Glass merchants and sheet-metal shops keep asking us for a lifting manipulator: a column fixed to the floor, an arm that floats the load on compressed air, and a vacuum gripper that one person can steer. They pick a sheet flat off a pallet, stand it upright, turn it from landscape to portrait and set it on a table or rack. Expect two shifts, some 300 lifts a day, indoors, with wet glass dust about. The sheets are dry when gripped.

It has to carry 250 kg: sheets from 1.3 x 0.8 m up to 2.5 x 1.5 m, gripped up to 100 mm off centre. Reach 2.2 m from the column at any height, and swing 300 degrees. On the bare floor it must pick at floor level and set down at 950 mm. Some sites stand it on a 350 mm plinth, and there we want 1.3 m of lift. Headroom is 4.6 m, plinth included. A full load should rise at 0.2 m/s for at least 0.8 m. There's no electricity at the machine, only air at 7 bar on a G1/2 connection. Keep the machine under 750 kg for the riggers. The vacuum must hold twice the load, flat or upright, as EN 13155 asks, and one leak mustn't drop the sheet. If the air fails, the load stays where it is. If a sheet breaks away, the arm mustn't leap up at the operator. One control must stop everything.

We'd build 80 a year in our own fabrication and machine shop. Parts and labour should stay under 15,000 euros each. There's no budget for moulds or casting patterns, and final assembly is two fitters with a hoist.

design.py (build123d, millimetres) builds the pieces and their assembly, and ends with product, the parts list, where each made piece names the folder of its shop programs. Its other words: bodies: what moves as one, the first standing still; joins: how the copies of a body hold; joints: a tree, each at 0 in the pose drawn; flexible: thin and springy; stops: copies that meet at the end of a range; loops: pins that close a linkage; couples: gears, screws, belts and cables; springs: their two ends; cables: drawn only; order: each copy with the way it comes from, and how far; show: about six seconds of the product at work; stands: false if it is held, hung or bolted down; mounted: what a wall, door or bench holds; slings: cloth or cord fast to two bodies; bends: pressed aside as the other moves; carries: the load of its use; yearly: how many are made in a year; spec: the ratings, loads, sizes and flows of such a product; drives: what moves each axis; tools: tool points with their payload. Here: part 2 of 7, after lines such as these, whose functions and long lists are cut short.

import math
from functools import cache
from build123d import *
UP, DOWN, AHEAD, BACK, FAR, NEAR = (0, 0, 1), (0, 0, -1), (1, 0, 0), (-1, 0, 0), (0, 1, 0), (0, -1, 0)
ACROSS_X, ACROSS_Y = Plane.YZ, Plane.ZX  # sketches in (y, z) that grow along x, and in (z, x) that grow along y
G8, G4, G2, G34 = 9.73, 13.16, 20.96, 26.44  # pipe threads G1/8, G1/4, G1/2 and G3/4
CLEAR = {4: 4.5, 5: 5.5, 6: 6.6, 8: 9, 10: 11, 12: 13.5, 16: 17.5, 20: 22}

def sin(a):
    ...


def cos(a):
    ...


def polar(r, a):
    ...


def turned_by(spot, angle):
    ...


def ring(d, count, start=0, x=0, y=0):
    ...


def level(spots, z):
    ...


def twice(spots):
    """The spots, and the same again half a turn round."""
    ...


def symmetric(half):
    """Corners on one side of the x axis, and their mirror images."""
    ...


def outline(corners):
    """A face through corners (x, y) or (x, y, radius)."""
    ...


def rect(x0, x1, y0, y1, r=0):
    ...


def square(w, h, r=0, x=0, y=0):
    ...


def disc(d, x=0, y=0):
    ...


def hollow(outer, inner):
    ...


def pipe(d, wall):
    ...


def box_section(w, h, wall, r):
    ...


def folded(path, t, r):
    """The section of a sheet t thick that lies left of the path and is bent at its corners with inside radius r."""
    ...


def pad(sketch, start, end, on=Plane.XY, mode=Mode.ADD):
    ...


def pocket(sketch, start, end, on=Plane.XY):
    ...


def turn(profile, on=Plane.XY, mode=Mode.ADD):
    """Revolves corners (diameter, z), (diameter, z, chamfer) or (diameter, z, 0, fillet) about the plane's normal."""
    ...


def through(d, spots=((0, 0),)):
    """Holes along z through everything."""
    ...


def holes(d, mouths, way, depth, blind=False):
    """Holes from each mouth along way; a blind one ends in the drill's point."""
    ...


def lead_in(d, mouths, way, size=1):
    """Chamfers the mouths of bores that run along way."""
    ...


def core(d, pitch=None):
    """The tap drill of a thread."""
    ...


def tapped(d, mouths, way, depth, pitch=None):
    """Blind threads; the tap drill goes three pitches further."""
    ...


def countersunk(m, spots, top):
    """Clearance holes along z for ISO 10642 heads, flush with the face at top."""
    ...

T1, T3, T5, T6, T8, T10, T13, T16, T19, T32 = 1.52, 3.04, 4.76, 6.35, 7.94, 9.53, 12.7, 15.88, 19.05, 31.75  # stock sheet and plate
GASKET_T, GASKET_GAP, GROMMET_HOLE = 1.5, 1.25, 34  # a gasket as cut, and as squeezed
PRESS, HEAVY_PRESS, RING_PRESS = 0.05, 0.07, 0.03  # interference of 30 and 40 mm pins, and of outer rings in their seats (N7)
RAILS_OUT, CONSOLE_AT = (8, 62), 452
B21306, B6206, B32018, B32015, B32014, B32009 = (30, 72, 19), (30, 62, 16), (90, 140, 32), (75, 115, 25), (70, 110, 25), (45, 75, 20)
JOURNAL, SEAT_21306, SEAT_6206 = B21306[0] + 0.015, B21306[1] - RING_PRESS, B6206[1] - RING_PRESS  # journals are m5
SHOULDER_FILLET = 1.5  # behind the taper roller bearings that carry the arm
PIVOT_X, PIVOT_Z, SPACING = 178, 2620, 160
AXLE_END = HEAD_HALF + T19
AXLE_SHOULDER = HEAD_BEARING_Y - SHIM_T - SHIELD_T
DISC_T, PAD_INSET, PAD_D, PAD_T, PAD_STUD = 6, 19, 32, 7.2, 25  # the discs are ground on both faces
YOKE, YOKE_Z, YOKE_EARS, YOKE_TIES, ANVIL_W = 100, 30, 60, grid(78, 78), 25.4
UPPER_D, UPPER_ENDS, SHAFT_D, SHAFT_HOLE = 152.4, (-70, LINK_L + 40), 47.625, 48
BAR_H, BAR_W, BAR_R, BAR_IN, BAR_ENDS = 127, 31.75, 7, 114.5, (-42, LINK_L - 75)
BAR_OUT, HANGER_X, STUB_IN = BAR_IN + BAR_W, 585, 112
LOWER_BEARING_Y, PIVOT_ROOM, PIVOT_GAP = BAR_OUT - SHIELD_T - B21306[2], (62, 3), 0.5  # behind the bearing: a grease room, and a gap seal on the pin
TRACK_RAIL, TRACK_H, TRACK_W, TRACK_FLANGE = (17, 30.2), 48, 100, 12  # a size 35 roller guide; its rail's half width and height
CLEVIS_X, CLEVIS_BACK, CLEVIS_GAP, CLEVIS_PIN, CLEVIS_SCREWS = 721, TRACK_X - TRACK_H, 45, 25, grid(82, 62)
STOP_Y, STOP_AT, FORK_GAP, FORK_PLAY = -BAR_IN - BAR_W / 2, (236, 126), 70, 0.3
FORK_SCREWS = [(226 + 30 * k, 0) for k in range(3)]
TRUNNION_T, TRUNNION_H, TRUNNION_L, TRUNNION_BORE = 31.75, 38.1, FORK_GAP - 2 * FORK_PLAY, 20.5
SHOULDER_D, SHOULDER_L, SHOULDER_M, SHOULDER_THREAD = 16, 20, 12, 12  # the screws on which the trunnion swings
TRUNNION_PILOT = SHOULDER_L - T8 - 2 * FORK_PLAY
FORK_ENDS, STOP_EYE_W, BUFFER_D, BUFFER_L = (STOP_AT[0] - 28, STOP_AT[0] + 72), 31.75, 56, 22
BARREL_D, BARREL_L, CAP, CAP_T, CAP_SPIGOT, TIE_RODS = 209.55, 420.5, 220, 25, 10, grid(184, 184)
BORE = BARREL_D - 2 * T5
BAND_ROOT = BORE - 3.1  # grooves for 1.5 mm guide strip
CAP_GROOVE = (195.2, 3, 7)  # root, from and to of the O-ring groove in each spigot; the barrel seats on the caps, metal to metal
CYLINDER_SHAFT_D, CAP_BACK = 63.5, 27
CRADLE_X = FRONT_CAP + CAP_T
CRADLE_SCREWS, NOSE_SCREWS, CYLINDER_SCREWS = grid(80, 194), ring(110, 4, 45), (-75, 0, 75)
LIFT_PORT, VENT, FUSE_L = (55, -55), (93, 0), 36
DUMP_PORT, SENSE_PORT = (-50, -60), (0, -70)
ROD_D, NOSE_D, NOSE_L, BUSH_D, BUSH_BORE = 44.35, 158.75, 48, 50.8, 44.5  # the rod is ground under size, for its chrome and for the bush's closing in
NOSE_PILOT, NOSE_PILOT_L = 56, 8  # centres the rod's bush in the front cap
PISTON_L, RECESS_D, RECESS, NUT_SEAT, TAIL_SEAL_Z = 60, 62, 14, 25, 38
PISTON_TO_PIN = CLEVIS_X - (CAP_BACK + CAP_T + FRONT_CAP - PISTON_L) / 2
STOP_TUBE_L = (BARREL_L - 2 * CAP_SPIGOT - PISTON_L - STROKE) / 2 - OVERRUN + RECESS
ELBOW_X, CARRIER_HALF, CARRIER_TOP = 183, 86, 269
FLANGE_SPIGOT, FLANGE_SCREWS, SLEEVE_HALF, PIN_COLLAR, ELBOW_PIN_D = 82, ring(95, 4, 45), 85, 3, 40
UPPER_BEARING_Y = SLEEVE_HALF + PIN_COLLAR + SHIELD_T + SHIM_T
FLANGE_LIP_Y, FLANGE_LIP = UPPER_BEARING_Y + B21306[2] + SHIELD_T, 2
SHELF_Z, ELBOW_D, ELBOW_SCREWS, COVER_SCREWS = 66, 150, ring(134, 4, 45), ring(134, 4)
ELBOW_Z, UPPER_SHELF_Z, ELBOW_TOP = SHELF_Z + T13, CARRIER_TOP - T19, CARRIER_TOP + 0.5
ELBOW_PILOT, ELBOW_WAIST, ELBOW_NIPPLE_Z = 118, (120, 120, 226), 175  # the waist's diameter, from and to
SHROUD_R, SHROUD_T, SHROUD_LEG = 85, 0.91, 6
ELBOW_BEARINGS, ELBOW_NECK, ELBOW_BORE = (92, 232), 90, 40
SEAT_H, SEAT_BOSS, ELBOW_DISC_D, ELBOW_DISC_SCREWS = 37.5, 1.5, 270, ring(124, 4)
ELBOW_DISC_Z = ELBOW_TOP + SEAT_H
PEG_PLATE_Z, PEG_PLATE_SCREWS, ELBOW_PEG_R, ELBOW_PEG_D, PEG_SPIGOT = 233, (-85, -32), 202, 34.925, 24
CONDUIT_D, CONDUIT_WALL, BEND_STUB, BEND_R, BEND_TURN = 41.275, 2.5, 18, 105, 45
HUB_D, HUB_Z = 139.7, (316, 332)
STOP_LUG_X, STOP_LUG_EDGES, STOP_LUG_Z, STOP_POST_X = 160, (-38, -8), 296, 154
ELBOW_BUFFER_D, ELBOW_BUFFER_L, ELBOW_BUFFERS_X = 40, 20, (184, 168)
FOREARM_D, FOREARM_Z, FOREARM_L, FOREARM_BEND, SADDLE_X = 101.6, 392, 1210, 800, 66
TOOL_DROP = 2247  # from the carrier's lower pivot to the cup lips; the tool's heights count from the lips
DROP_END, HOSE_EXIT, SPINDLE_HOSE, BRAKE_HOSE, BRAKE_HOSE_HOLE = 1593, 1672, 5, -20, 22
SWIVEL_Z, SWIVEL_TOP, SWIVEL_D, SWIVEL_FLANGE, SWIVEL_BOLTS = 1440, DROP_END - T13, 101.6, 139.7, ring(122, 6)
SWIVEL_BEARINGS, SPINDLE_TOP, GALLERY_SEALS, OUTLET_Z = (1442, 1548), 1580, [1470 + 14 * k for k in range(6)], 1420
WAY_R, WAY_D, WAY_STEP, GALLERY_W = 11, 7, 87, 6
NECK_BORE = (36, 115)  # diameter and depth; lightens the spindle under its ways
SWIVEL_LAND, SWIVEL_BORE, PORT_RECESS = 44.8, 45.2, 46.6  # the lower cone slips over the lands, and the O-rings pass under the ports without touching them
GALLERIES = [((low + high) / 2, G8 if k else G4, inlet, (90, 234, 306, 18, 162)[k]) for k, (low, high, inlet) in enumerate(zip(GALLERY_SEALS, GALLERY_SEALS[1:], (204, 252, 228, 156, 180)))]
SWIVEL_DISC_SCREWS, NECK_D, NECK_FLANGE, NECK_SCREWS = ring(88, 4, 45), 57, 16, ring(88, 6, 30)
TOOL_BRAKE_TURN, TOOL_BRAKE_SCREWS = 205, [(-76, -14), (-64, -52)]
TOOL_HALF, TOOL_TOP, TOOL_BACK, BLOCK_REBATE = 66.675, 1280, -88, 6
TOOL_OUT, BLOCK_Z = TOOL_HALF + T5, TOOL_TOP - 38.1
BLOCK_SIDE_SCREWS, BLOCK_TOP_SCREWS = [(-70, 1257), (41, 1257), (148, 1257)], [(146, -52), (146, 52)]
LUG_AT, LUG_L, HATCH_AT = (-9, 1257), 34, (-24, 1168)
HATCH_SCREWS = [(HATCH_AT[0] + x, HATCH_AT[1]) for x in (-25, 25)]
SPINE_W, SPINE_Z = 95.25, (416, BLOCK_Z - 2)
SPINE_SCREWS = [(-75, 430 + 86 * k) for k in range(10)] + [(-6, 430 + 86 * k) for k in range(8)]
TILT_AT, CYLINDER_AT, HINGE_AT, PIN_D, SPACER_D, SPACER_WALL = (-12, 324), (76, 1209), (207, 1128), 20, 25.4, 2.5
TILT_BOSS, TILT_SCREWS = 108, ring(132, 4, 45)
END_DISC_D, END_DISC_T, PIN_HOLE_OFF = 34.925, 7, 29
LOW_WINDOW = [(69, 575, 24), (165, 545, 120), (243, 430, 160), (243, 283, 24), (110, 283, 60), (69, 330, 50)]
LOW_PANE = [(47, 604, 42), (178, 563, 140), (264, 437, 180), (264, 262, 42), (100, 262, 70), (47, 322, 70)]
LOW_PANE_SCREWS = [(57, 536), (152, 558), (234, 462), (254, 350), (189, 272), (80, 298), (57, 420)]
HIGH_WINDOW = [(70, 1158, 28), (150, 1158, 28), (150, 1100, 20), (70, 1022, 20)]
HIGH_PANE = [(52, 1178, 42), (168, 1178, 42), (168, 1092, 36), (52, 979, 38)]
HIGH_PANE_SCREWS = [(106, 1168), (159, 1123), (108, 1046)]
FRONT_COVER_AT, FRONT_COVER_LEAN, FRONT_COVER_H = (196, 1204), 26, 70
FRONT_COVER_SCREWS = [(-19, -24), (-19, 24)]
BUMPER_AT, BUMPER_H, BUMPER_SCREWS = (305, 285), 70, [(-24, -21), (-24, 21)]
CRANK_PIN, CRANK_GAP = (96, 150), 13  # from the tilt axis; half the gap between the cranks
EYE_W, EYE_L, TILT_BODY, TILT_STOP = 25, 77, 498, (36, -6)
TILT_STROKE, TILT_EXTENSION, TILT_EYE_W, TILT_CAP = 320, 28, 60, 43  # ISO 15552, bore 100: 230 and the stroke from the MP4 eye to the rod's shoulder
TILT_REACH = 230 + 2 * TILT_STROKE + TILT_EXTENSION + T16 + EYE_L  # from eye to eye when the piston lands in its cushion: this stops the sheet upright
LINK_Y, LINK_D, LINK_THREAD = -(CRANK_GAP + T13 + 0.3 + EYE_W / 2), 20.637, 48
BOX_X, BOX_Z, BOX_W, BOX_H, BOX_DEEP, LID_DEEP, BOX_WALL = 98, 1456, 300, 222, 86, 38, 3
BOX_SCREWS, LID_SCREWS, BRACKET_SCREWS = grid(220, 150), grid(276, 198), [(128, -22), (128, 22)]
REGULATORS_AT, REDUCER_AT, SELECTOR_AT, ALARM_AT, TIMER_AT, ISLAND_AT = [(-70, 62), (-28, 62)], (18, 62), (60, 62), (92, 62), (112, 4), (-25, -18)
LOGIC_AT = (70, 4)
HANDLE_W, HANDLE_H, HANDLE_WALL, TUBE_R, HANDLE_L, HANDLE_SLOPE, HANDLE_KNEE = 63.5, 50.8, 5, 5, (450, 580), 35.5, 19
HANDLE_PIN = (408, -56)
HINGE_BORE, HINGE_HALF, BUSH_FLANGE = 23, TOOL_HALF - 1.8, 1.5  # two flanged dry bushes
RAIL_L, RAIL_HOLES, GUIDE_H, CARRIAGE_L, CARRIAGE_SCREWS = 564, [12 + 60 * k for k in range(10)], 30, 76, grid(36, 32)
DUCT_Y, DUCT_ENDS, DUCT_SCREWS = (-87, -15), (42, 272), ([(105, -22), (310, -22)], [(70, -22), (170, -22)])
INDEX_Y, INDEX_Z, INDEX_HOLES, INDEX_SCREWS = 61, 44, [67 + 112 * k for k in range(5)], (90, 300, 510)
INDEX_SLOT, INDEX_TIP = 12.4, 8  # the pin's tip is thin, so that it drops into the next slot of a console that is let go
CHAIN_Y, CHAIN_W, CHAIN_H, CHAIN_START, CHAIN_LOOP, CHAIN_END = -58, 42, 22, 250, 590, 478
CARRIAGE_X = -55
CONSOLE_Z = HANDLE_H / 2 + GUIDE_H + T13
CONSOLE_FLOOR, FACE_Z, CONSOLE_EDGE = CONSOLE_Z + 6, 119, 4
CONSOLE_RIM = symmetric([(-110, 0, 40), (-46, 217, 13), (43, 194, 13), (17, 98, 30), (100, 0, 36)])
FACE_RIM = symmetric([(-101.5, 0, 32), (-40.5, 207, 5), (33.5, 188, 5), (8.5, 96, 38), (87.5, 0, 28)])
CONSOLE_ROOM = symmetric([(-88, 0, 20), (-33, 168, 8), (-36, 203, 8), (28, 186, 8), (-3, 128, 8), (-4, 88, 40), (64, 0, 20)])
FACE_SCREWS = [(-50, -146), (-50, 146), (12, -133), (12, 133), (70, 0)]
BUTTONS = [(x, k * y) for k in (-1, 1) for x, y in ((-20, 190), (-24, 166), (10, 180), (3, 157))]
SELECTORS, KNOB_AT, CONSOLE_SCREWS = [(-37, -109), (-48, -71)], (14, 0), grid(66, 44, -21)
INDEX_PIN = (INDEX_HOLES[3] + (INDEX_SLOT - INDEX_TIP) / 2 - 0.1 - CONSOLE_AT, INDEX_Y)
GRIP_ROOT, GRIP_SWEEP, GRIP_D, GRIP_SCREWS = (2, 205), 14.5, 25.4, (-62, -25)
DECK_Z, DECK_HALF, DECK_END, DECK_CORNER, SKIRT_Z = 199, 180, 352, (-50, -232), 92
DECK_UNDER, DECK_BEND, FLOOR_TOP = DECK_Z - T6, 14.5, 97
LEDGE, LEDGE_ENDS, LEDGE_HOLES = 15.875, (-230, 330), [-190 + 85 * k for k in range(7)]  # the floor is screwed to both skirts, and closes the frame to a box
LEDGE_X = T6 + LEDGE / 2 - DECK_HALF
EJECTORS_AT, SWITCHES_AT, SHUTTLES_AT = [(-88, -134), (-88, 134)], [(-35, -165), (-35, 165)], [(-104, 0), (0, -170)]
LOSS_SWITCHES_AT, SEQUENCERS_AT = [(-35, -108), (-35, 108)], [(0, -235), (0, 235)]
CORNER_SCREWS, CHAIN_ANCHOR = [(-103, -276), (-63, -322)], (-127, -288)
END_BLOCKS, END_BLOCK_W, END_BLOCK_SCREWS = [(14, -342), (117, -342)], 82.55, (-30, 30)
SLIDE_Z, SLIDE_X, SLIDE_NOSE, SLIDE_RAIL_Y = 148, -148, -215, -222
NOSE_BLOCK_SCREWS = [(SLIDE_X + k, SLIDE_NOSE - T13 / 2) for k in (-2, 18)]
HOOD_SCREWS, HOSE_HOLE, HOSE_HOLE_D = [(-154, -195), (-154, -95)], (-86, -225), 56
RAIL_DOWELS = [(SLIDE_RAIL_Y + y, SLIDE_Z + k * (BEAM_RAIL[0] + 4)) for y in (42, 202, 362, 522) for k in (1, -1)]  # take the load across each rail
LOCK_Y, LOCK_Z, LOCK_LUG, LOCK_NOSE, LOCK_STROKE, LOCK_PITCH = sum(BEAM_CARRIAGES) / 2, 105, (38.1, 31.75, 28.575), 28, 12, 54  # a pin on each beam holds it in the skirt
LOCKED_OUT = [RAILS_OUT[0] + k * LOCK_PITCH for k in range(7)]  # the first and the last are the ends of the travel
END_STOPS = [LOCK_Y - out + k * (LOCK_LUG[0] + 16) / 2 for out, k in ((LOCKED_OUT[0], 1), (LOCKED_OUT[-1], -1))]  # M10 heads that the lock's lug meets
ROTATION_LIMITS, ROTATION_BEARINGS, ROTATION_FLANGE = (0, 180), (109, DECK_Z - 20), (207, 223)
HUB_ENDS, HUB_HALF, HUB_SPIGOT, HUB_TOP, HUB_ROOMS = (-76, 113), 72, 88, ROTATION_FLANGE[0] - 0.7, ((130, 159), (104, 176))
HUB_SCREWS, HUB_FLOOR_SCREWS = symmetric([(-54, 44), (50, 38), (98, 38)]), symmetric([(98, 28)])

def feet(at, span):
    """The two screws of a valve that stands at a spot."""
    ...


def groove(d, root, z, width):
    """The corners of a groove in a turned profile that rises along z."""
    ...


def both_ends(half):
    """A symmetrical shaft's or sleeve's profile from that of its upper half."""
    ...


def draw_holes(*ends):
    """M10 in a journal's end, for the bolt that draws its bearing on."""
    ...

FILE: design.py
def make_fork_ear():
    x, z = STOP_AT
    with BuildPart() as p:
        pad(outline([(FORK_ENDS[0], BAR_H / 2), (x + 26, BAR_H / 2), (x + 26, z + 20, 14), (FORK_ENDS[0], z + 20, 14)]), 0, T8)
        through(SHOULDER_D + 0.2, [STOP_AT])
    return p.part


def make_nut_bar():
    """Slides into the side bar's open end and takes the fork's screws."""
    with BuildPart() as p:
        pad(square(90, 17.462, x=FORK_SCREWS[1][0]), -T13, 0)
        through(12, FORK_SCREWS)
    return p.part


def make_stop_trunnion():
    """A block with a flat seat for each buffer. The screws' shoulders are piloted in its ends, so that their threads take no shear."""
    half = TRUNNION_L / 2
    with BuildPart() as p:
        pad(square(TRUNNION_T, TRUNNION_H), -half, half)
        holes(TRUNNION_BORE, [(-TRUNNION_T / 2, 0, 0)], AHEAD, TRUNNION_T)
        through(SHOULDER_M)
        for k in (1, -1):
            holes(SHOULDER_D, [(0, 0, k * half)], (0, 0, -k), TRUNNION_PILOT)
            lead_in(SHOULDER_D, [(0, 0, k * half)], (0, 0, -k), 0.5)
    return p.part


# ---------------------------------------------------------------- lift cylinder; its pieces lie along z


def make_cylinder_shaft():
    with BuildPart() as p:
        turn(both_ends([(CYLINDER_SHAFT_D, 108, 1), (48, 108), (48, AXLE_SHOULDER, 0.5), (JOURNAL, AXLE_SHOULDER), (JOURNAL, AXLE_END, 1), (0, AXLE_END)]))
        draw_holes(-AXLE_END, AXLE_END)
        pocket(rect(CAP_BACK, 40, -40, 40), -110, 110)
        holes(CLEAR[10], [(CAP_BACK, 0, z) for z in CYLINDER_SCREWS], BACK, 60)
        holes(18, [(-32, 0, z) for z in CYLINDER_SCREWS], AHEAD, 32 - 13)
    return p.part


def cylinder_cap():
    d, (root, low, high) = BORE - 0.15, CAP_GROOVE
    pad(square(CAP, CAP, 12), -CAP_T, 0)
    turn([(0, 0), (d, 0), *groove(d, root, (low + high) / 2, high - low), (d, CAP_SPIGOT, 0.8), (0, CAP_SPIGOT)])


def make_rear_cap():
    """G1/2 for the lift line, G3/4 for the dump valve and G1/8 for the landing valve."""
    with BuildPart() as p:
        cylinder_cap()
        through(16, TIE_RODS)
        through(G2, [LIFT_PORT])
        through(G34, [DUMP_PORT])
        through(G8, [SENSE_PORT])
        tapped(10, [(y, 0, -CAP_T) for y in CYLINDER_SCREWS], UP, 18)
    return p.part


def make_front_cap():
    with BuildPart() as p:
        cylinder_cap()
        through(48)
        holes(NOSE_PILOT, [(0, 0, -CAP_T)], UP, NOSE_PILOT_L + 1)
        lead_in(NOSE_PILOT, [(0, 0, -CAP_T)], UP, 0.8)
        through(CLEAR[16], TIE_RODS)
        through(CLEAR[8], NOSE_SCREWS)
        through(6, [VENT])
        tapped(10, level(CRADLE_SCREWS, -CAP_T), UP, 15)
    return p.part


def make_barrel():
    with BuildPart() as p:
        turn([(BORE, 0, 1.5), (BARREL_D, 0), (BARREL_D, BARREL_L), (BORE, BARREL_L, 1.5)])
    return p.part


def make_cradle_plate():
    half = CAP / 2
    right = [(half, -half, 12), (half, -84, 4), (BAR_OUT, -84), (BAR_OUT, 56), (half, 56, 4), (half, half, 12)]
    with BuildPart() as p:
        pad(outline(right + [(-c[0], *c[1:]) for c in reversed(right)]), 0, T13)
        through(NOSE_PILOT + 2)
        through(CLEAR[16], TIE_RODS)
        through(CLEAR[10], CRADLE_SCREWS)
        through(CLEAR[8], NOSE_SCREWS)
        through(G8, [VENT])
    return p.part


def make_cradle_lug():
    root = CRADLE_X + T13 - HANGER_X
    with BuildPart() as p:
        pad(outline([(root, -80), (-12, -80, 30), (55, -30, 45), (55, 54, 52), (root, 54)]), 0, T16)
        through(SHAFT_HOLE)
    return p.part


def make_cylinder_nose():
    seat, pilot, back = BUSH_D - HEAVY_PRESS, NOSE_PILOT - 0.04, -T13 - NOSE_PILOT_L
    with BuildPart() as p:
        turn([(seat, 0), (46, 0), (46, back, 0.5), (pilot, back, 0.8), (pilot, 0), (NOSE_D, 0), (NOSE_D, 10), (84, NOSE_L - 6), (70, NOSE_L - 6), (70, NOSE_L, 1), (seat, NOSE_L, 0.5)])
        tapped(8, level(NOSE_SCREWS, 0), UP, 20)
    return p.part


def make_piston():
    """Grooved for two guide bands and the seal, and recessed on both sides for the stop tubes."""
    d, web = BORE - 1, PISTON_L - RECESS
    grooves = [*groove(d, BAND_ROOT, 12, 12), *groove(d, BORE - 8.4, PISTON_L / 2, 6.5), *groove(d, BAND_ROOT, 48, 12)]
    with BuildPart() as p:
        turn([(20.1, NUT_SEAT), (50, NUT_SEAT), (50, RECESS), (RECESS_D, RECESS), (RECESS_D, 0, 0.5), (d, 0, 1), *grooves, (d, PISTON_L, 1), (RECESS_D, PISTON_L, 0.5), (RECESS_D, web), (20.1, web, 1)])
    return p.part


def make_stop_tube():
    """Pressed into the piston; it takes the cylinder's thrust at the end of the stroke. The cross hole lets the air in behind it."""
    spigot = RECESS_D + 0.09
    with BuildPart() as p:
        turn([(50.8, 0), (spigot, 0, 0.6), (spigot, RECESS + 1), (63.5, RECESS + 1), (63.5, STOP_TUBE_L, 0.5), (50.8, STOP_TUBE_L)])
        holes(8, [(32, 0, STOP_TUBE_L - 20)], BACK, 10)
    return p.part


def make_piston_rod():
    """z = 0 at the piston's back; the tail is M20, with an O-ring inside the piston."""
    shoulder, end = PISTON_L - RECESS, PISTON_TO_PIN + 30
    with BuildPart() as p:
        turn([(0, -2), (20, -2, 1.5), *groove(20, 17, TAIL_SEAL_Z, 3), (20, shoulder), (ROD_D, shoulder, 1), (ROD_D, end, 3), (0, end)])
        holes(CLEVIS_PIN, [(-ROD_D / 2, 0, PISTON_TO_PIN)], AHEAD, ROD_D)
    return p.part


def make_clevis_base():
    with BuildPart() as p:
        pad(square(TRACK_W, 108), 0, T19)
        through(8, CLEVIS_SCREWS)
    return p.part


def make_clevis_ear():
    with BuildPart() as p:
        pad(outline(symmetric([(CLEVIS_BACK - T19 - CLEVIS_X, 54), (-42, 54, 50)])), 0, T16)
        through(CLEVIS_PIN)
        through(5, [(10, 33), (10, -33)])
    return p.part


def make_clevis_pin():
    """A headed slip pin, drawn home by an end disc."""
    half, d = CLEVIS_GAP / 2 + T16, CLEVIS_PIN - 0.05
    with BuildPart() as p:
        turn([(0, -half), (d, -half, 1), (d, half), (31.75, half), (31.75, half + 5, 1), (0, half + 5)])
        tapped(8, [(0, 0, -half)], UP, 18)
    return p.part


# ---------------------------------------------------------------- elbow


def make_carrier_cheek():
    with BuildPart() as p:
        pad(outline([(-62, -68, 62), (68, -68, 62), (68, 60, 45), (ELBOW_X + 3, 60, 30), (ELBOW_X + 3, CARRIER_TOP, 14), (-22, CARRIER_TOP, 25), (-62, 218, 70)]), 0, T16)
        through(ELBOW_PIN_D)
        through(FLANGE_SPIGOT, [(0, SPACING)])
        for z, way in ((0, UP), (T16, DOWN)):
            lead_in(FLANGE_SPIGOT, [(0, SPACING, z)], way, 0.8)
        through(6, [(x, y + SPACING) for x, y in FLANGE_SCREWS])
        through(8, [(ELBOW_X + x, PEG_PLATE_Z + T16 / 2) for x in PEG_PLATE_SCREWS])
    return p.part


def make_carrier_boss():
    with BuildPart() as p:
        pad(hollow(disc(104), disc(ELBOW_PIN_D)), 0, T19)
        lead_in(ELBOW_PIN_D, [(0, 0, T19)], DOWN)
        through(10, ring(80, 3, 90))  # for plug welds
    return p.part


def make_lower_shelf():
    with BuildPart() as p:
        pad(Rot(0, 0, 180) * disc(2 * SHROUD_R), 0, T13)
        pad(rect(-SHROUD_R - 1, -SHROUD_LEG - 1, -CARRIER_HALF, CARRIER_HALF), 0, T13)
        through(ELBOW_PILOT)
        lead_in(ELBOW_PILOT, [(0, 0, T13)], DOWN, 0.5)
        through(CLEAR[10], ELBOW_SCREWS)
        through(6, COVER_SCREWS)
        tapped(4, [(SHROUD_R, 0, T13 / 2)], BACK, 10)
    return p.part


def make_upper_shelf():
    """Bored in line with the lower shelf after welding; its tongue carries the folding stop."""
    half = CARRIER_HALF
    with BuildPart() as p:
        pad(outline([(half, 36, 8), (36, half, 8), (-170, half), (-170, 20, 5), (-94, 20, 10), (-94, -half), (36, -half, 8), (half, -36, 8)]), 0, T19)
        through(ELBOW_D)
        lead_in(ELBOW_D, [(0, 0, T19)], DOWN)
    return p.part


def make_stop_post():
    """Drawn across the folded forearm."""
    face = STOP_LUG_EDGES[1] + ELBOW_BUFFER_L
    with BuildPart() as p:
        pad(outline([(face - 12, CARRIER_TOP), (face + 30, CARRIER_TOP), (face + 30, STOP_LUG_Z - 10, 10), (face + 16, STOP_LUG_Z + 20, 4), (face, STOP_LUG_Z + 20, 2), (face, CARRIER_TOP + 5, 2), (face - 12, CARRIER_TOP + 4)]), 0, T19)
    return p.part


def make_lower_pin():
    """z is the distance from the arm's middle."""
    head, shoulder = CARRIER_HALF - T19, LOWER_BEARING_Y
    with BuildPart() as p:
        turn([(0, head - 5), (SHAFT_D, head - 5, 1), (SHAFT_D, head), (ELBOW_PIN_D + HEAVY_PRESS, head), (ELBOW_PIN_D + HEAVY_PRESS, shoulder, 1), (JOURNAL, shoulder), (JOURNAL, BAR_OUT, 1), (0, BAR_OUT)])
    return p.part


def make_bearing_flange():
    """z = 0 on the cheek's outer face."""
    inner, lip = UPPER_BEARING_Y - CARRIER_HALF - T16, FLANGE_LIP_Y - CARRIER_HALF - T16
    with BuildPart() as p:
        turn([(SEAT_21306, inner, 0.5), (FLANGE_SPIGOT - 0.05, inner, 0.5), (FLANGE_SPIGOT - 0.05, 0), (107.95, 0), (107.95, lip + FLANGE_LIP, 1), (66, lip + FLANGE_LIP, 0.5), (66, lip), (SEAT_21306, lip)])
        through(CLEAR[6], FLANGE_SCREWS)
    return p.part


def make_elbow_housing():
    """Goes in from above: its spigot finds the lower shelf's bore, and its top the upper shelf's."""
    lower, upper, d, pilot = B32014[1] - RING_PRESS, B32015[1] - RING_PRESS, ELBOW_D - 0.05, ELBOW_PILOT - 0.05
    bottom, top, low, high, (waist, start, end) = ELBOW_Z, ELBOW_TOP, ELBOW_BEARINGS[0] + B32014[2], ELBOW_BEARINGS[1], ELBOW_WAIST
    with BuildPart() as p:
        turn([(lower, bottom - 10, 0.8), (pilot, bottom - 10, 0.8), (pilot, bottom), (d, bottom, 1), *groove(d, waist, (start + end) / 2, end - start), (d, top, 0.5),
              (upper, top, 1), (upper, high), (102, high), (102, low), (lower, low)])
        tapped(10, level(ELBOW_SCREWS, bottom), UP, 21)
        tapped(8, level(ELBOW_SCREWS, top), DOWN, 19)
        holes(6, [(waist / 2, 0, ELBOW_NIPPLE_Z)], BACK, 12)
    return p.part


def make_elbow_shroud():
    """A polished sheet, wrapped round the housing from cheek to cheek."""
    wall = rect(SHROUD_R, SHROUD_R + SHROUD_T, SHELF_Z, UPPER_SHELF_Z - 0.5)
    with BuildPart() as p:
        revolve(Rot(0, 0, -90) * Plane.XZ.location * wall, Axis.Z, 180)
        pad(wall, -SHROUD_LEG, 0, ACROSS_X)
        pad(wall, 0, SHROUD_LEG, Plane((0, 0, 0), x_dir=NEAR, z_dir=BACK))
        holes(CLEAR[4], [(SHROUD_R - 1, 0, SHELF_Z + T13 / 2)], AHEAD, 3)
    return p.part


def make_disc_seat():
    """The disc lies on a small boss, so that it gives toward the fixed pad."""
    with BuildPart() as p:
        pad(outline([(*c, 30) for c in ring(199, 8, 22.5)]), 0, SEAT_H - SEAT_BOSS)
        pad(disc(154), SEAT_H - SEAT_BOSS, SEAT_H)
        through(ELBOW_NECK + 5)
        through(CLEAR[8], ELBOW_SCREWS)
        holes(15, level(ELBOW_SCREWS, SEAT_H), DOWN, 12)
        tapped(6, level(ELBOW_DISC_SCREWS, SEAT_H), DOWN, 16)
    return p.part


def make_elbow_disc():
    with BuildPart() as p:
        pad(hollow(disc(ELBOW_DISC_D), disc(ELBOW_NECK + 5)), 0, DISC_T)
        countersunk(6, ELBOW_DISC_SCREWS, DISC_T)
    return p.part


def make_peg_plate():
    inside = CARRIER_HALF + T16
    with BuildPart() as p:
        pad(outline(symmetric([(ELBOW_PEG_R + 21, 20, 19), (122, 23, 45), (62, inside + 16, 85), (-97, inside + 16, 2), (-97, inside), (6, inside), (6, SHROUD_R + 2), (SHROUD_R + 2, SHROUD_R + 2, 80)])), 0, T16)
        holes(CLEAR[8], [(x, -inside - 16, T16 / 2) for x in PEG_PLATE_SCREWS], FAR, 16)
        holes(CLEAR[8], [(x, inside + 16, T16 / 2) for x in PEG_PLATE_SCREWS], NEAR, 16)
        countersunk(12, [(ELBOW_PEG_R, 0)], T16)
        holes(PEG_SPIGOT, [(ELBOW_PEG_R, 0, 0)], UP, 4.5)
    return p.part


def make_elbow_peg():
    with BuildPart() as p:
        turn([(0, -4), (PEG_SPIGOT - 0.05, -4, 0.5), (PEG_SPIGOT - 0.05, 0), (ELBOW_PEG_D, 0, 0.5), (ELBOW_PEG_D, 162, 1.5), (0, 162)])
        tapped(12, [(0, 0, -4)], UP, 32)
    return p.part


def make_elbow_cover():
    with BuildPart() as p:
        pad(hollow(disc(150), disc(CONDUIT_D + 0.3)), 0, T3)
        through(26, ELBOW_SCREWS)
        through(CLEAR[6], COVER_SCREWS)
    return p.part


def make_hose_bend():
    """Leaves the cover downward and turns back."""
    with BuildPart() as p:
        pad(pipe(CONDUIT_D, CONDUIT_WALL), -BEND_STUB, T3)
        revolve(Plane.XY.offset(-BEND_STUB) * pipe(CONDUIT_D, CONDUIT_WALL), Axis((-BEND_R, 0, -BEND_STUB), FAR), BEND_TURN)
    return p.part


def make_elbow_spindle():
    """Its tail is M70 x 2 for a KM14 nut."""
    tail, seat, step, shoulder, (low, high) = B32014[0], B32015[0], ELBOW_BEARINGS[1] - 40, ELBOW_BEARINGS[1] + B32015[2], HUB_Z
    with BuildPart() as p:
        turn([(ELBOW_BORE, 76, 1), (tail, 76, 1.5), (tail, step - 10), (seat, step), (seat, shoulder, 0, SHOULDER_FILLET), (ELBOW_NECK, shoulder, 1), (ELBOW_NECK, low, 0, 2), (HUB_D, low, 1), (HUB_D, high, 1), (ELBOW_BORE, high, 2)])
    return p.part


def make_stop_lug():
    """A saddle under the forearm, drawn across it."""
    (a, b), z = STOP_LUG_EDGES, STOP_LUG_Z
    with BuildPart() as p:
        pad(outline([(a, z - 20, 2), (b, z - 20, 2), (b, z + 26, 8), (16, FOREARM_Z - 54, 4), (16, FOREARM_Z), (-46, FOREARM_Z), (-46, z + 34, 8), (a, z + 24, 8)]), 0, T32)
        through(FOREARM_D, [(0, FOREARM_Z)])
        pocket(rect(-60, 0, FOREARM_Z - 30, FOREARM_Z + 1), 0, T32)
        for y, x, way in zip(STOP_LUG_EDGES, ELBOW_BUFFERS_X, (AHEAD, BACK)):
            tapped(8, [(y, z, x - STOP_LUG_X)], way, 16)
    return p.part


def make_forearm():
    """Origin over the elbow axis, on the tube's centre line."""
    start, level_end, bottom = T13 - SADDLE_X, FOREARM_L - FOREARM_BEND, DROP_END - TOOL_DROP - FOREARM_Z
    with BuildPart() as p:
        pad(pipe(FOREARM_D, T6), start, level_end, ACROSS_X)
        revolve(ACROSS_X.offset(level_end) * pipe(FOREARM_D, T6), Axis((level_end, 0, -FOREARM_BEND), FAR), 90)
        pad(pipe(FOREARM_D, T6), bottom, -FOREARM_BEND, Plane((FOREARM_L, 0, 0)))
        holes(25, [(SPINDLE_HOSE, 0, -FOREARM_D / 2)], UP, 15)
        holes(BRAKE_HOSE_HOLE, [(BRAKE_HOSE, FOREARM_D / 2, 0)], NEAR, 15)
        holes(GROMMET_HOLE, [(FOREARM_L - FOREARM_D / 2, 0, bottom + HOSE_EXIT - DROP_END)], AHEAD, 15)
    return p.part


ELBOW_BRAKE_Z = ELBOW_DISC_Z + DISC_T / 2


def make_tail_plate():
    ear = YOKE_EARS + 11
    with BuildPart() as p:
        pad(outline([(-ear, HUB_Z[1]), (ear, HUB_Z[1]), (ear, 364, 6), (59, 376, 10), (59, FOREARM_Z + 62, 58), (-59, FOREARM_Z + 62, 58), (-59, 376, 10), (-ear, 364, 6)]), 0, T13)
        through(8, [(k * YOKE_EARS, ELBOW_BRAKE_Z + YOKE_Z + T16 / 2) for k in (1, -1)])
    return p.part


def make_forearm_saddle():
    with BuildPart() as p:
        pad(outline([(-64, HUB_Z[1]), (64, HUB_Z[1]), (64, FOREARM_Z + 64, 63), (-64, FOREARM_Z + 64, 63)]), 0, T13)
        through(FOREARM_D + 0.2, [(0, FOREARM_Z)])
    return p.part


def make_drop_flange():
    with BuildPart() as p:
        pad(hollow(disc(SWIVEL_FLANGE), disc(FOREARM_D - 2 * T6)), 0, T13)
        through(CLEAR[8], SWIVEL_BOLTS)
    return p.part


# ---------------------------------------------------------------- tool swivel


def make_swivel_housing():
    """Each of the five galleries has an inlet of its own."""
    seat, width = B32009[1] - RING_PRESS, B32009[2]
    low, high, land = SWIVEL_BEARINGS[0] + width, SWIVEL_BEARINGS[1], SWIVEL_BORE
    recesses = [corner for z, *_ in GALLERIES[::-1] for corner in ((land, z + 5), (PORT_RECESS, z + 3), (PORT_RECESS, z - 3), (land, z - 5))]
    with BuildPart() as p:
        turn([(seat, SWIVEL_Z, 0.5), (SWIVEL_D, SWIVEL_Z, 0.5), (SWIVEL_D, SWIVEL_TOP - 22), (SWIVEL_FLANGE, SWIVEL_TOP - 22, 1), (SWIVEL_FLANGE, SWIVEL_TOP, 1), (seat, SWIVEL_TOP, 1),
              (seat, high), (68, high), (68, high - 3), (land, high - 3, 1.5), *recesses, (land, low + 3, 1.5), (68, low + 3), (68, low), (seat, low)])
        through(CLEAR[8], SWIVEL_BOLTS)
        tapped(5, level(SWIVEL_DISC_SCREWS, SWIVEL_Z), UP, 13)
        for z, port, a, _ in GALLERIES:
            mouth, inward = (*polar(SWIVEL_D / 2, a), z), (*polar(-1, a), 0)
            tapped(port, [mouth], inward, 11)
            holes(5.5, [mouth], inward, 32)
    return p.part


def make_swivel_disc():
    with BuildPart() as p:
        pad(hollow(disc(170), disc(72)), 0, T5)
        countersunk(5, SWIVEL_DISC_SCREWS, T5)
    return p.part

def make_swivel_spindle():
    """Its top is M45 x 1.5 for a KM9 nut. Five stepped drillings, plugged G1/8 at the top, lead from the galleries down to the outlets."""
    seat, flange, land, low, high = B32009[0], TOOL_TOP + NECK_FLANGE, SWIVEL_LAND, SWIVEL_BEARINGS[0] + B32009[2], SWIVEL_BEARINGS[1]
    grooves = sorted([groove(land, 40.2, z, 4) for z in GALLERY_SEALS] + [groove(land, 40.2, z, GALLERY_W) for z, *_ in GALLERIES], key=lambda corners: corners[0][1])
    lands = [(seat, low), (land, low + 1), *sum(grooves, []), (land, high - 1), (seat, high)]
    with BuildPart() as p:
        turn([(0, TOOL_TOP), (114.3, TOOL_TOP, 1), (114.3, flange, 1), (NECK_D, flange), (NECK_D, SWIVEL_BEARINGS[0], 0.5), (seat, SWIVEL_BEARINGS[0]), *lands, (seat, SPINDLE_TOP, 1.2), (0, SPINDLE_TOP)])
        holes(NECK_BORE[0], [(0, 0, TOOL_TOP)], UP, NECK_BORE[1])
        through(CLEAR[10], NECK_SCREWS)
        for z, port, _, a in GALLERIES:
            top, inward = (*polar(WAY_R, a), SPINDLE_TOP), (*polar(-1, a), 0)
            holes(G8, [top], DOWN, 10)
            holes(core(G8), [top], DOWN, WAY_STEP, blind=True)
            holes(WAY_D, [top], DOWN, SPINDLE_TOP - OUTLET_Z + 9, blind=True)
            holes(5.5, [(*polar(seat / 2, a), z)], inward, seat / 2 - WAY_R)
            holes(port, [(*polar(NECK_D / 2, a), OUTLET_Z)], inward, 10)
            holes(core(port), [(*polar(NECK_D / 2, a), OUTLET_Z)], inward, 16, blind=True)
    return p.part


# ---------------------------------------------------------------- tool body


def leaning(spots, at, lean):
    """Spots on a cover that leans back by lean, in the side plate's outline."""
    return [(at[0] + x * cos(lean) - z * sin(lean), at[1] + x * sin(lean) + z * cos(lean)) for x, z in spots]


def make_top_block():
    with BuildPart() as p:
        pad(rect(TOOL_BACK + 2, 163, -TOOL_HALF, TOOL_HALF), BLOCK_Z, TOOL_TOP)
        for k in (1, -1):
            pocket(square(300, 12, x=40, y=k * TOOL_HALF), TOOL_TOP - BLOCK_REBATE, TOOL_TOP)
            tapped(10, [(x, k * TOOL_HALF, z) for x, z in BLOCK_SIDE_SCREWS], (0, -k, 0), 19)
            tapped(6, [(LUG_AT[0], k * TOOL_HALF, LUG_AT[1])], (0, -k, 0), 15)
        through(10, NECK_SCREWS)
        tapped(8, level(BLOCK_TOP_SCREWS + BRACKET_SCREWS, TOOL_TOP), DOWN, 14)
        tapped(6, level(TOOL_BRAKE_SCREWS, TOOL_TOP), DOWN, 15)
    return p.part


def make_side_plate():
    """Drawn as seen from the near side; its top flange folds away over the top block."""
    bend = TOOL_TOP - T5
    with BuildPart() as p:
        pad(outline([(TOOL_BACK, 1290, 4), (TOOL_BACK, 241, 45), (298, 241, 22), (298, 545, 240), (7, 660, 170), (7, 905, 90), (246, 1112, 26), (176, 1255, 20), (172, bend), (-20, bend), (-20, 1290, 4)]), 0, T5)
        pad(folded([(TOOL_TOP + T5, -24), (TOOL_TOP + T5, T5), (bend - 1, T5)], T5, T5), 40, 160, ACROSS_X)
        pocket(outline(LOW_WINDOW), 0, T5)
        pocket(outline(HIGH_WINDOW), 0, T5)
        through(TILT_BOSS + 0.2, [TILT_AT])
        through(PIN_D, [CYLINDER_AT, HINGE_AT])
        through(CLEAR[10], BLOCK_SIDE_SCREWS)
        through(CLEAR[8], [(TILT_AT[0] + x, TILT_AT[1] + z) for x, z in TILT_SCREWS])
        through(CLEAR[6], [LUG_AT, *leaning(BUMPER_SCREWS, BUMPER_AT, 0)])
        through(32, [HATCH_AT])  # inspection hole
        through(CLEAR[5], SPINE_SCREWS)
        through(CLEAR[4], leaning(FRONT_COVER_SCREWS, FRONT_COVER_AT, FRONT_COVER_LEAN))
        through(CLEAR[4], [(CYLINDER_AT[0], CYLINDER_AT[1] + PIN_HOLE_OFF), (HINGE_AT[0] - PIN_HOLE_OFF, HINGE_AT[1])])
        through(4, LOW_PANE_SCREWS + HIGH_PANE_SCREWS + HATCH_SCREWS)
        holes(CLEAR[8], [(BLOCK_TOP_SCREWS[1][0], TOOL_TOP + T5, BLOCK_TOP_SCREWS[1][1] - TOOL_HALF)], NEAR, T5)
    return p.part


def make_far_side_plate():
    with BuildPart() as p:
        add(mirror(make_side_plate(), Plane.XY, mode=Mode.PRIVATE))
    return p.part


def make_spine():
    with BuildPart() as p:
        pad(box_section(SPINE_W, 2 * TOOL_HALF, T6, 0), *SPINE_Z)
        for k in (1, -1):
            holes(5, [(x - TOOL_BACK - SPINE_W / 2, k * TOOL_HALF, z) for x, z in SPINE_SCREWS], (0, -k, 0), T6)
            holes(32, [(HATCH_AT[0] - TOOL_BACK - SPINE_W / 2, k * TOOL_HALF, HATCH_AT[1])], (0, -k, 0), T6)
    return p.part


def make_hatch():
    with BuildPart() as p:
        pad(square(72, 76, 6, *HATCH_AT), 0, T1)
        through(CLEAR[4], HATCH_SCREWS)
    return p.part


def make_side_lug():
    with BuildPart() as p:
        pad(square(T19, 25.4), 0, LUG_L)
        through(CLEAR[6])
        holes(11, [(0, 0, LUG_L)], DOWN, 6.4)
    return p.part


def make_low_pane():
    with BuildPart() as p:
        pad(outline(LOW_PANE), 0, 3)
        through(CLEAR[4], LOW_PANE_SCREWS)
    return p.part


def make_high_pane():
    with BuildPart() as p:
        pad(outline(HIGH_PANE), 0, 3)
        through(CLEAR[4], HIGH_PANE_SCREWS)
    return p.part


def spacer_channel(t, r, leg, height, m, screws):
    """A channel that stands between the side plates, its face on x = 0."""
    pad(folded([(-leg, -TOOL_HALF), (0, -TOOL_HALF), (0, TOOL_HALF), (-leg, TOOL_HALF)], t, r), -height / 2, height / 2)
    holes(m, [(x, -TOOL_HALF, z) for x, z in screws], FAR, 2 * TOOL_HALF)


def make_front_cover():
    with BuildPart() as p:
        spacer_channel(T5, T5, 30, FRONT_COVER_H, 4, FRONT_COVER_SCREWS)
    return p.part


def make_bumper_plate():
    with BuildPart() as p:
        spacer_channel(T6, T10, 40, BUMPER_H, 6, BUMPER_SCREWS)
        holes(CLEAR[8], [(0, 0, 0)], BACK, T6)
    return p.part


def make_tilt_housing():
    """z is the distance from the tool's middle."""
    inner, outer = TOOL_HALF - 12, TOOL_OUT + 4
    with BuildPart() as p:
        turn([(SEAT_6206, inner, 0.5), (152.4, inner, 1), (152.4, TOOL_HALF), (TILT_BOSS, TOOL_HALF), (TILT_BOSS, outer, 1), (57, outer, 0.5), (57, inner + 18), (SEAT_6206, inner + 18)])
        through(8, TILT_SCREWS)
    return p.part


TILT_SHOULDER = TOOL_HALF - 10


def make_tilt_shaft():
    with BuildPart() as p:
        turn(both_ends([(38.1, TILT_SHOULDER, 0.5), (JOURNAL, TILT_SHOULDER), (JOURNAL, TILT_SHOULDER + 18, 1), (0, TILT_SHOULDER + 18)]))
    return p.part


def make_crank():
    foot, (x, z) = ROTATION_FLANGE[1] - TILT_AT[1], CRANK_PIN
    with BuildPart() as p:
        pad(outline([(-40, foot), (40, foot), (44, -32, 30), (x + 26, 30, 70), (x + 26, z + 26, 25), (x - 26, z + 26, 25), (x - 30, 58, 30), (-40, 38, 36)]), 0, T13)
        through(38.4)
        through(PIN_D, [CRANK_PIN])
    return p.part


def make_cross_pin():
    with BuildPart() as p:
        turn(both_ends([(PIN_D - 0.04, TOOL_OUT, 0.8), (0, TOOL_OUT)]))
        for k in (1, -1):
            tapped(8, [(0, 0, k * TOOL_OUT)], (0, 0, -k), 18)
    return p.part


def make_end_disc():
    with BuildPart() as p:
        turn([(CLEAR[8], 0), (END_DISC_D, 0), (END_DISC_D, END_DISC_T, 1), (2.24 * 8, END_DISC_T), (CLEAR[8], END_DISC_T - (2.24 * 8 - CLEAR[8]) / 2)])
    return p.part


def make_hinge_disc():
    """As the end disc, but with a plain hole for a hexagon bolt and its washer."""
    with BuildPart() as p:
        turn([(CLEAR[8], 0), (END_DISC_D, 0), (END_DISC_D, END_DISC_T, 1), (CLEAR[8], END_DISC_T)])
    return p.part


def make_pin_spacer():
    with BuildPart() as p:
        pad(pipe(SPACER_D, SPACER_WALL), TILT_EYE_W / 2 + 0.3, TOOL_HALF - 0.2)
    return p.part


def eye_pin(grip):
    """A headed pin that carries a rod end and is drawn against its lug by an end disc; z = 0 on the lug."""
    free = EYE_W + 0.6
    turn([(0, -grip), (PIN_D - 0.04, -grip, 0.8), (PIN_D - 0.04, free), (28.575, free), (28.575, free + 5, 1), (0, free + 5)])
    tapped(8, [(0, 0, -grip)], UP, 18)


def make_crank_pin():
    with BuildPart() as p:
        eye_pin(2 * (CRANK_GAP + T13))
    return p.part


def make_handle_pin():
    with BuildPart() as p:
        eye_pin(T19)
    return p.part


def make_tilt_stop_plate():
    reach = math.hypot(*TILT_STOP)
    with BuildPart() as p:
        pad(outline(symmetric([(reach + 13, 13, 12), (-18, 18, 15)])), 0, T16)
        through(20.5)
        through(12, [(reach, 0)])
    return p.part


CRANK_EYE = Vector(TILT_AT) + Vector(CRANK_PIN)
HANDLE_EYE = Vector(HINGE_AT) + Vector(turned_by(HANDLE_PIN, -HANDLE_SLOPE))
LINK_ROD_L, TILT_ROD_L = (HANDLE_EYE - CRANK_EYE).length, (Vector(CYLINDER_AT) - CRANK_EYE).length


def crank_angle(length):
    """Between the crank and the line to the cylinder's pivot, when the cylinder is that long."""
    crank, base = math.hypot(*CRANK_PIN), math.dist(TILT_AT, CYLINDER_AT)
    return math.degrees(math.acos((crank**2 + base**2 - length**2) / (2 * crank * base)))


TILT_LIMIT = crank_angle(TILT_REACH) - crank_angle(TILT_ROD_L)


def make_link_rod():
    """Both ends are M20 x 1.5."""
    with BuildPart() as p:
        end = LINK_ROD_L / 2 - EYE_L + 26
        turn(both_ends([(LINK_D, end - LINK_THREAD), (20, end - LINK_THREAD + 0.4), (20, end, 1.2), (0, end)]))
    return p.part


def make_box_bracket():
    """An X that carries the valve box, on a folded foot."""
    star = [(40, TOOL_TOP - 1), (40, 1345, 20), (112, 1362, 12), (128, 1392, 12), (48, BOX_Z, 20), (128, 1520, 12), (112, 1552, 12), (0, 1490, 25)]
    with BuildPart() as p:
        pad(folded([(1560, BOX_X - T5), (TOOL_TOP, BOX_X - T5), (TOOL_TOP, 142)][::-1], T5, T5), -130, 130, ACROSS_Y)
        pad(outline(star + [(-c[0], *c[1:]) for c in star[-2::-1]]), 0, 200, ACROSS_X, Mode.INTERSECT)
        holes(CLEAR[6], [(BOX_X, y, BOX_Z + z) for y, z in BOX_SCREWS], BACK, T5)
        holes(CLEAR[8], level(BRACKET_SCREWS, TOOL_TOP), UP, T5)
    return p.part


VALVE_FEET = [s for at in (*REGULATORS_AT, REDUCER_AT, SELECTOR_AT, ALARM_AT, TIMER_AT, LOGIC_AT) for s in feet(at, 42)] + feet(ISLAND_AT, 62)


def make_valve_plate():
    with BuildPart() as p:
        pad(square(250, 178, 8), 0, T6)
        through(6, BOX_SCREWS)
        through(4, VALVE_FEET)
    return p.part


# ---------------------------------------------------------------- handle and console


def mitre(x, way):
    """Cuts away what lies past the knee; way is 1 for the upper tube and -1 for the lower."""
    lean = way * 100 * math.tan(math.radians(HANDLE_KNEE / 2))
    pocket(outline([(-100, x - lean), (100, x + lean), (100, x + way * 90), (-100, x + way * 90)]), -100, 100, ACROSS_Y)


def make_upper_handle():
    with BuildPart() as p:
        pad(box_section(HANDLE_W, HANDLE_H, HANDLE_WALL, TUBE_R), -22, HANDLE_L[0] + 10, ACROSS_X)
        mitre(HANDLE_L[0], 1)
        holes(32, [(0, -HANDLE_W / 2, 0)], FAR, HANDLE_W)
        holes(4, level(DUCT_SCREWS[0], HANDLE_H / 2), DOWN, HANDLE_WALL)
    return p.part


def make_lower_handle():
    with BuildPart() as p:
        pad(box_section(HANDLE_W, HANDLE_H, HANDLE_WALL, TUBE_R), -10, HANDLE_L[1], ACROSS_X)
        mitre(0, -1)
        holes(5, [(x, 0, HANDLE_H / 2) for x in RAIL_HOLES], DOWN, HANDLE_WALL)
        holes(4, level(DUCT_SCREWS[1], HANDLE_H / 2), DOWN, HANDLE_WALL)
        holes(5, [(x, HANDLE_W / 2, 0) for x in INDEX_SCREWS], NEAR, HANDLE_WALL)
    return p.part


def make_hinge_sleeve():
    with BuildPart() as p:
        turn(both_ends([(31.75, HINGE_HALF, 0.5), (HINGE_BORE, HINGE_HALF, 0.8)]))
    return p.part


def make_hinge_collar():
    with BuildPart() as p:
        pad(hollow(disc(45), disc(32)), 0, T5)
    return p.part


def make_handle_lug():
    x, z = HANDLE_PIN
    with BuildPart() as p:
        pad(outline([(x - 30, -HANDLE_H / 2), (x - 22, z - 22, 21), (x + 22, z - 22, 21), (x + 26, -HANDLE_H / 2)]), 0, T19)
        through(PIN_D, [HANDLE_PIN])
    return p.part


def duct(start, end, corners):
    """The free edge is rounded at the end that lies open."""
    top = HANDLE_H / 2 + T1
    pad(folded([(DUCT_Y[1], top), (DUCT_Y[0], top), (DUCT_Y[0], -24)], T1, 2), start, end, ACROSS_X)
    pad(outline([(start, -100), (end, -100), (end, DUCT_Y[1], corners[1]), (start, DUCT_Y[1], corners[0])]), -30, 30, mode=Mode.INTERSECT)


def make_upper_duct():
    end = HANDLE_L[0] + 4
    with BuildPart() as p:
        duct(DUCT_ENDS[0], end, (10, 0))
        pocket(outline([(27, end), (-30, end - 10), (-30, end + 1), (27, end + 1)]), -100, -80, ACROSS_Y)
        through(CLEAR[4], DUCT_SCREWS[0])
    return p.part


def make_lower_duct():
    with BuildPart() as p:
        duct(-4, DUCT_ENDS[1], (0, 10))
        pocket(outline([(27, -4), (-30, 6), (-30, -5), (27, -5)]), -100, -80, ACROSS_Y)
        pocket(outline([(4, DUCT_ENDS[1] + 1), (-6, DUCT_ENDS[1] - 42, 12), (-30, DUCT_ENDS[1] - 50), (-30, DUCT_ENDS[1] + 1)]), -100, -80, ACROSS_Y)
        through(CLEAR[4], DUCT_SCREWS[1])
    return p.part


def make_chain_tray():
    with BuildPart() as p:
        pad(folded([(-84.5, 0), (-84.5, -HANDLE_H / 2 + 4), (-HANDLE_W / 2, -HANDLE_H / 2 + 4)], T3, T3), 20, HANDLE_L[1], ACROSS_X)
        through(CLEAR[4], [(CHAIN_START + 12, CHAIN_Y + k) for k in (-9, 9)])
    return p.part


def make_index_strip():
    with BuildPart() as p:
        pad(folded([(77, INDEX_Z), (HANDLE_W / 2, INDEX_Z), (HANDLE_W / 2, -14)], T3, T3), 34, 560, ACROSS_X)
        for x in INDEX_HOLES:
            pocket(square(INDEX_SLOT, 19, INDEX_SLOT / 2, x, INDEX_Y), INDEX_Z - T3, INDEX_Z)
        holes(CLEAR[5], [(x, HANDLE_W / 2, 0) for x in INDEX_SCREWS], FAR, T3)
    return p.part


def make_console_plate():
    top = [(CARRIAGE_X + x, y) for x, y in CARRIAGE_SCREWS]
    with BuildPart() as p:
        pad(outline([(-84, -32, 6), (26, -32, 6), (26, 32, 6), (-30, 76, 6), (-64, 76, 6), (-84, 32, 6)]), 0, T13)
        through(CLEAR[5], top)
        holes(10, level(top, T13), DOWN, 5.7)
        through(6, CONSOLE_SCREWS)
        through(16, [INDEX_PIN])
    return p.part


def grip_line(k, along):
    """A spot on the axis of the left (k = -1) or right grip."""
    return (GRIP_ROOT[0] + along * sin(GRIP_SWEEP), k * (GRIP_ROOT[1] + along * cos(GRIP_SWEEP)))


GRIP_Z = CONSOLE_FLOOR + GRIP_D / 2
CHAIN_SCREWS = [(CHAIN_END + 12 - CONSOLE_AT, CHAIN_Y + k) for k in (-9, 9)]
CONSOLE_HOSES = (-12, -58)


def make_console_shell():
    top = FACE_Z + CONSOLE_EDGE
    with BuildPart() as p:
        pad(outline(CONSOLE_RIM), CONSOLE_Z, top)
        fillet(p.faces().sort_by(Axis.Z)[-1].edges(), CONSOLE_EDGE)
        pocket(outline(FACE_RIM), FACE_Z, top)
        pocket(outline(CONSOLE_ROOM), CONSOLE_FLOOR, top)
        tapped(4, level(FACE_SCREWS, FACE_Z), DOWN, 15)
        holes(CLEAR[6], level(CONSOLE_SCREWS + [grip_line(k, a) for k in (1, -1) for a in GRIP_SCREWS], CONSOLE_Z), UP, 6)
        holes(22, level([INDEX_PIN, CONSOLE_HOSES], CONSOLE_Z), UP, 6)
        tapped(4, level(CHAIN_SCREWS, CONSOLE_Z), UP, 12)
        for k in (1, -1):
            holes(GRIP_D, [(*grip_line(k, 6), GRIP_Z)], (-sin(GRIP_SWEEP), -k * cos(GRIP_SWEEP), 0), 26)
    return p.part


def scale_ticks():
    """The balance knob's scale: start and end of each tick."""
    return [[(KNOB_AT[0] + r * cos(a), KNOB_AT[1] + r * sin(a)) for r in (36, 48)] for a in range(-130, 21, 15)]


def make_faceplate():
    with BuildPart() as p:
        pad(Face(outline(FACE_RIM).outer_wire().offset_2d(-0.3)), 0, T3)
        through(CLEAR[4], FACE_SCREWS)
        through(12.2, BUTTONS)
        through(22.3, SELECTORS)
        through(30.3, [KNOB_AT])
        for a, b in scale_ticks():
            pocket(rect(0, math.dist(a, b), -0.1, 0.1), -0.3, 0, Plane((*a, T3), x_dir=Vector(b) - Vector(a), z_dir=UP))
    return p.part


def make_grip_bar():
    with BuildPart() as p:
        pad(disc(GRIP_D), -76, 124, ACROSS_X)
        tapped(6, [(x, 0, -GRIP_D / 2) for x in GRIP_SCREWS], UP, 13)
    return p.part


# ---------------------------------------------------------------- cup frame


def deck_plan(inset):
    (cx, cy), half, end = DECK_CORNER, DECK_HALF - inset, DECK_END - inset / 4
    return twice([(-half, cy), (cx, -end), (half, -end)])


END_SCREWS = twice([(x + k, y) for x, y in END_BLOCKS for k in END_BLOCK_SCREWS])
LEDGE_SCREWS = twice([(LEDGE_X, y) for y in LEDGE_HOLES])
FRAME_FEET = [s for spots, span in ((EJECTORS_AT, 112), (SWITCHES_AT + LOSS_SWITCHES_AT + SEQUENCERS_AT, 42), (SHUTTLES_AT, 36)) for at in spots for s in feet(at, span)]


def make_deck():
    """The flat housing: a deck with two skirts that carry the ball rails."""
    (cx, cy), wide = DECK_CORNER, DECK_HALF + 1
    with BuildPart() as p:
        pad(folded([(SKIRT_Z, -DECK_HALF), (DECK_Z, -DECK_HALF), (DECK_Z, DECK_HALF), (SKIRT_Z, DECK_HALF)], T6, DECK_BEND), -DECK_END, DECK_END, ACROSS_Y)
        pad(outline(twice([(-wide, cy), (26 - wide, cy), (cx, -DECK_END), (wide, -DECK_END)])), 0, DECK_Z, mode=Mode.INTERSECT)
        through(HUB_SPIGOT + 0.4)
        through(HOSE_HOLE_D, [HOSE_HOLE])
        through(CLEAR[8], HUB_SCREWS)
        through(CLEAR[5], END_SCREWS + twice(NOSE_BLOCK_SCREWS + CORNER_SCREWS))
        through(5, HOOD_SCREWS)
        for k in (1, -1):
            holes(6, [(-k * DECK_HALF, k * (SLIDE_RAIL_Y + y), SLIDE_Z) for y in RAIL_HOLES], (k, 0, 0), T6)
            holes(8, [(-k * DECK_HALF, k * y, z) for y, z in RAIL_DOWELS], (k, 0, 0), T6)
            holes(CLEAR[10], [(-k * DECK_HALF, k * y, LOCK_Z) for y in END_STOPS], (k, 0, 0), T6)
            for out in LOCKED_OUT:
                pocket(square(13, 14, 5, k * (LOCK_Y - out), LOCK_Z), *sorted((-k * DECK_HALF, -k * (DECK_HALF - T6))), ACROSS_X)
    return p.part
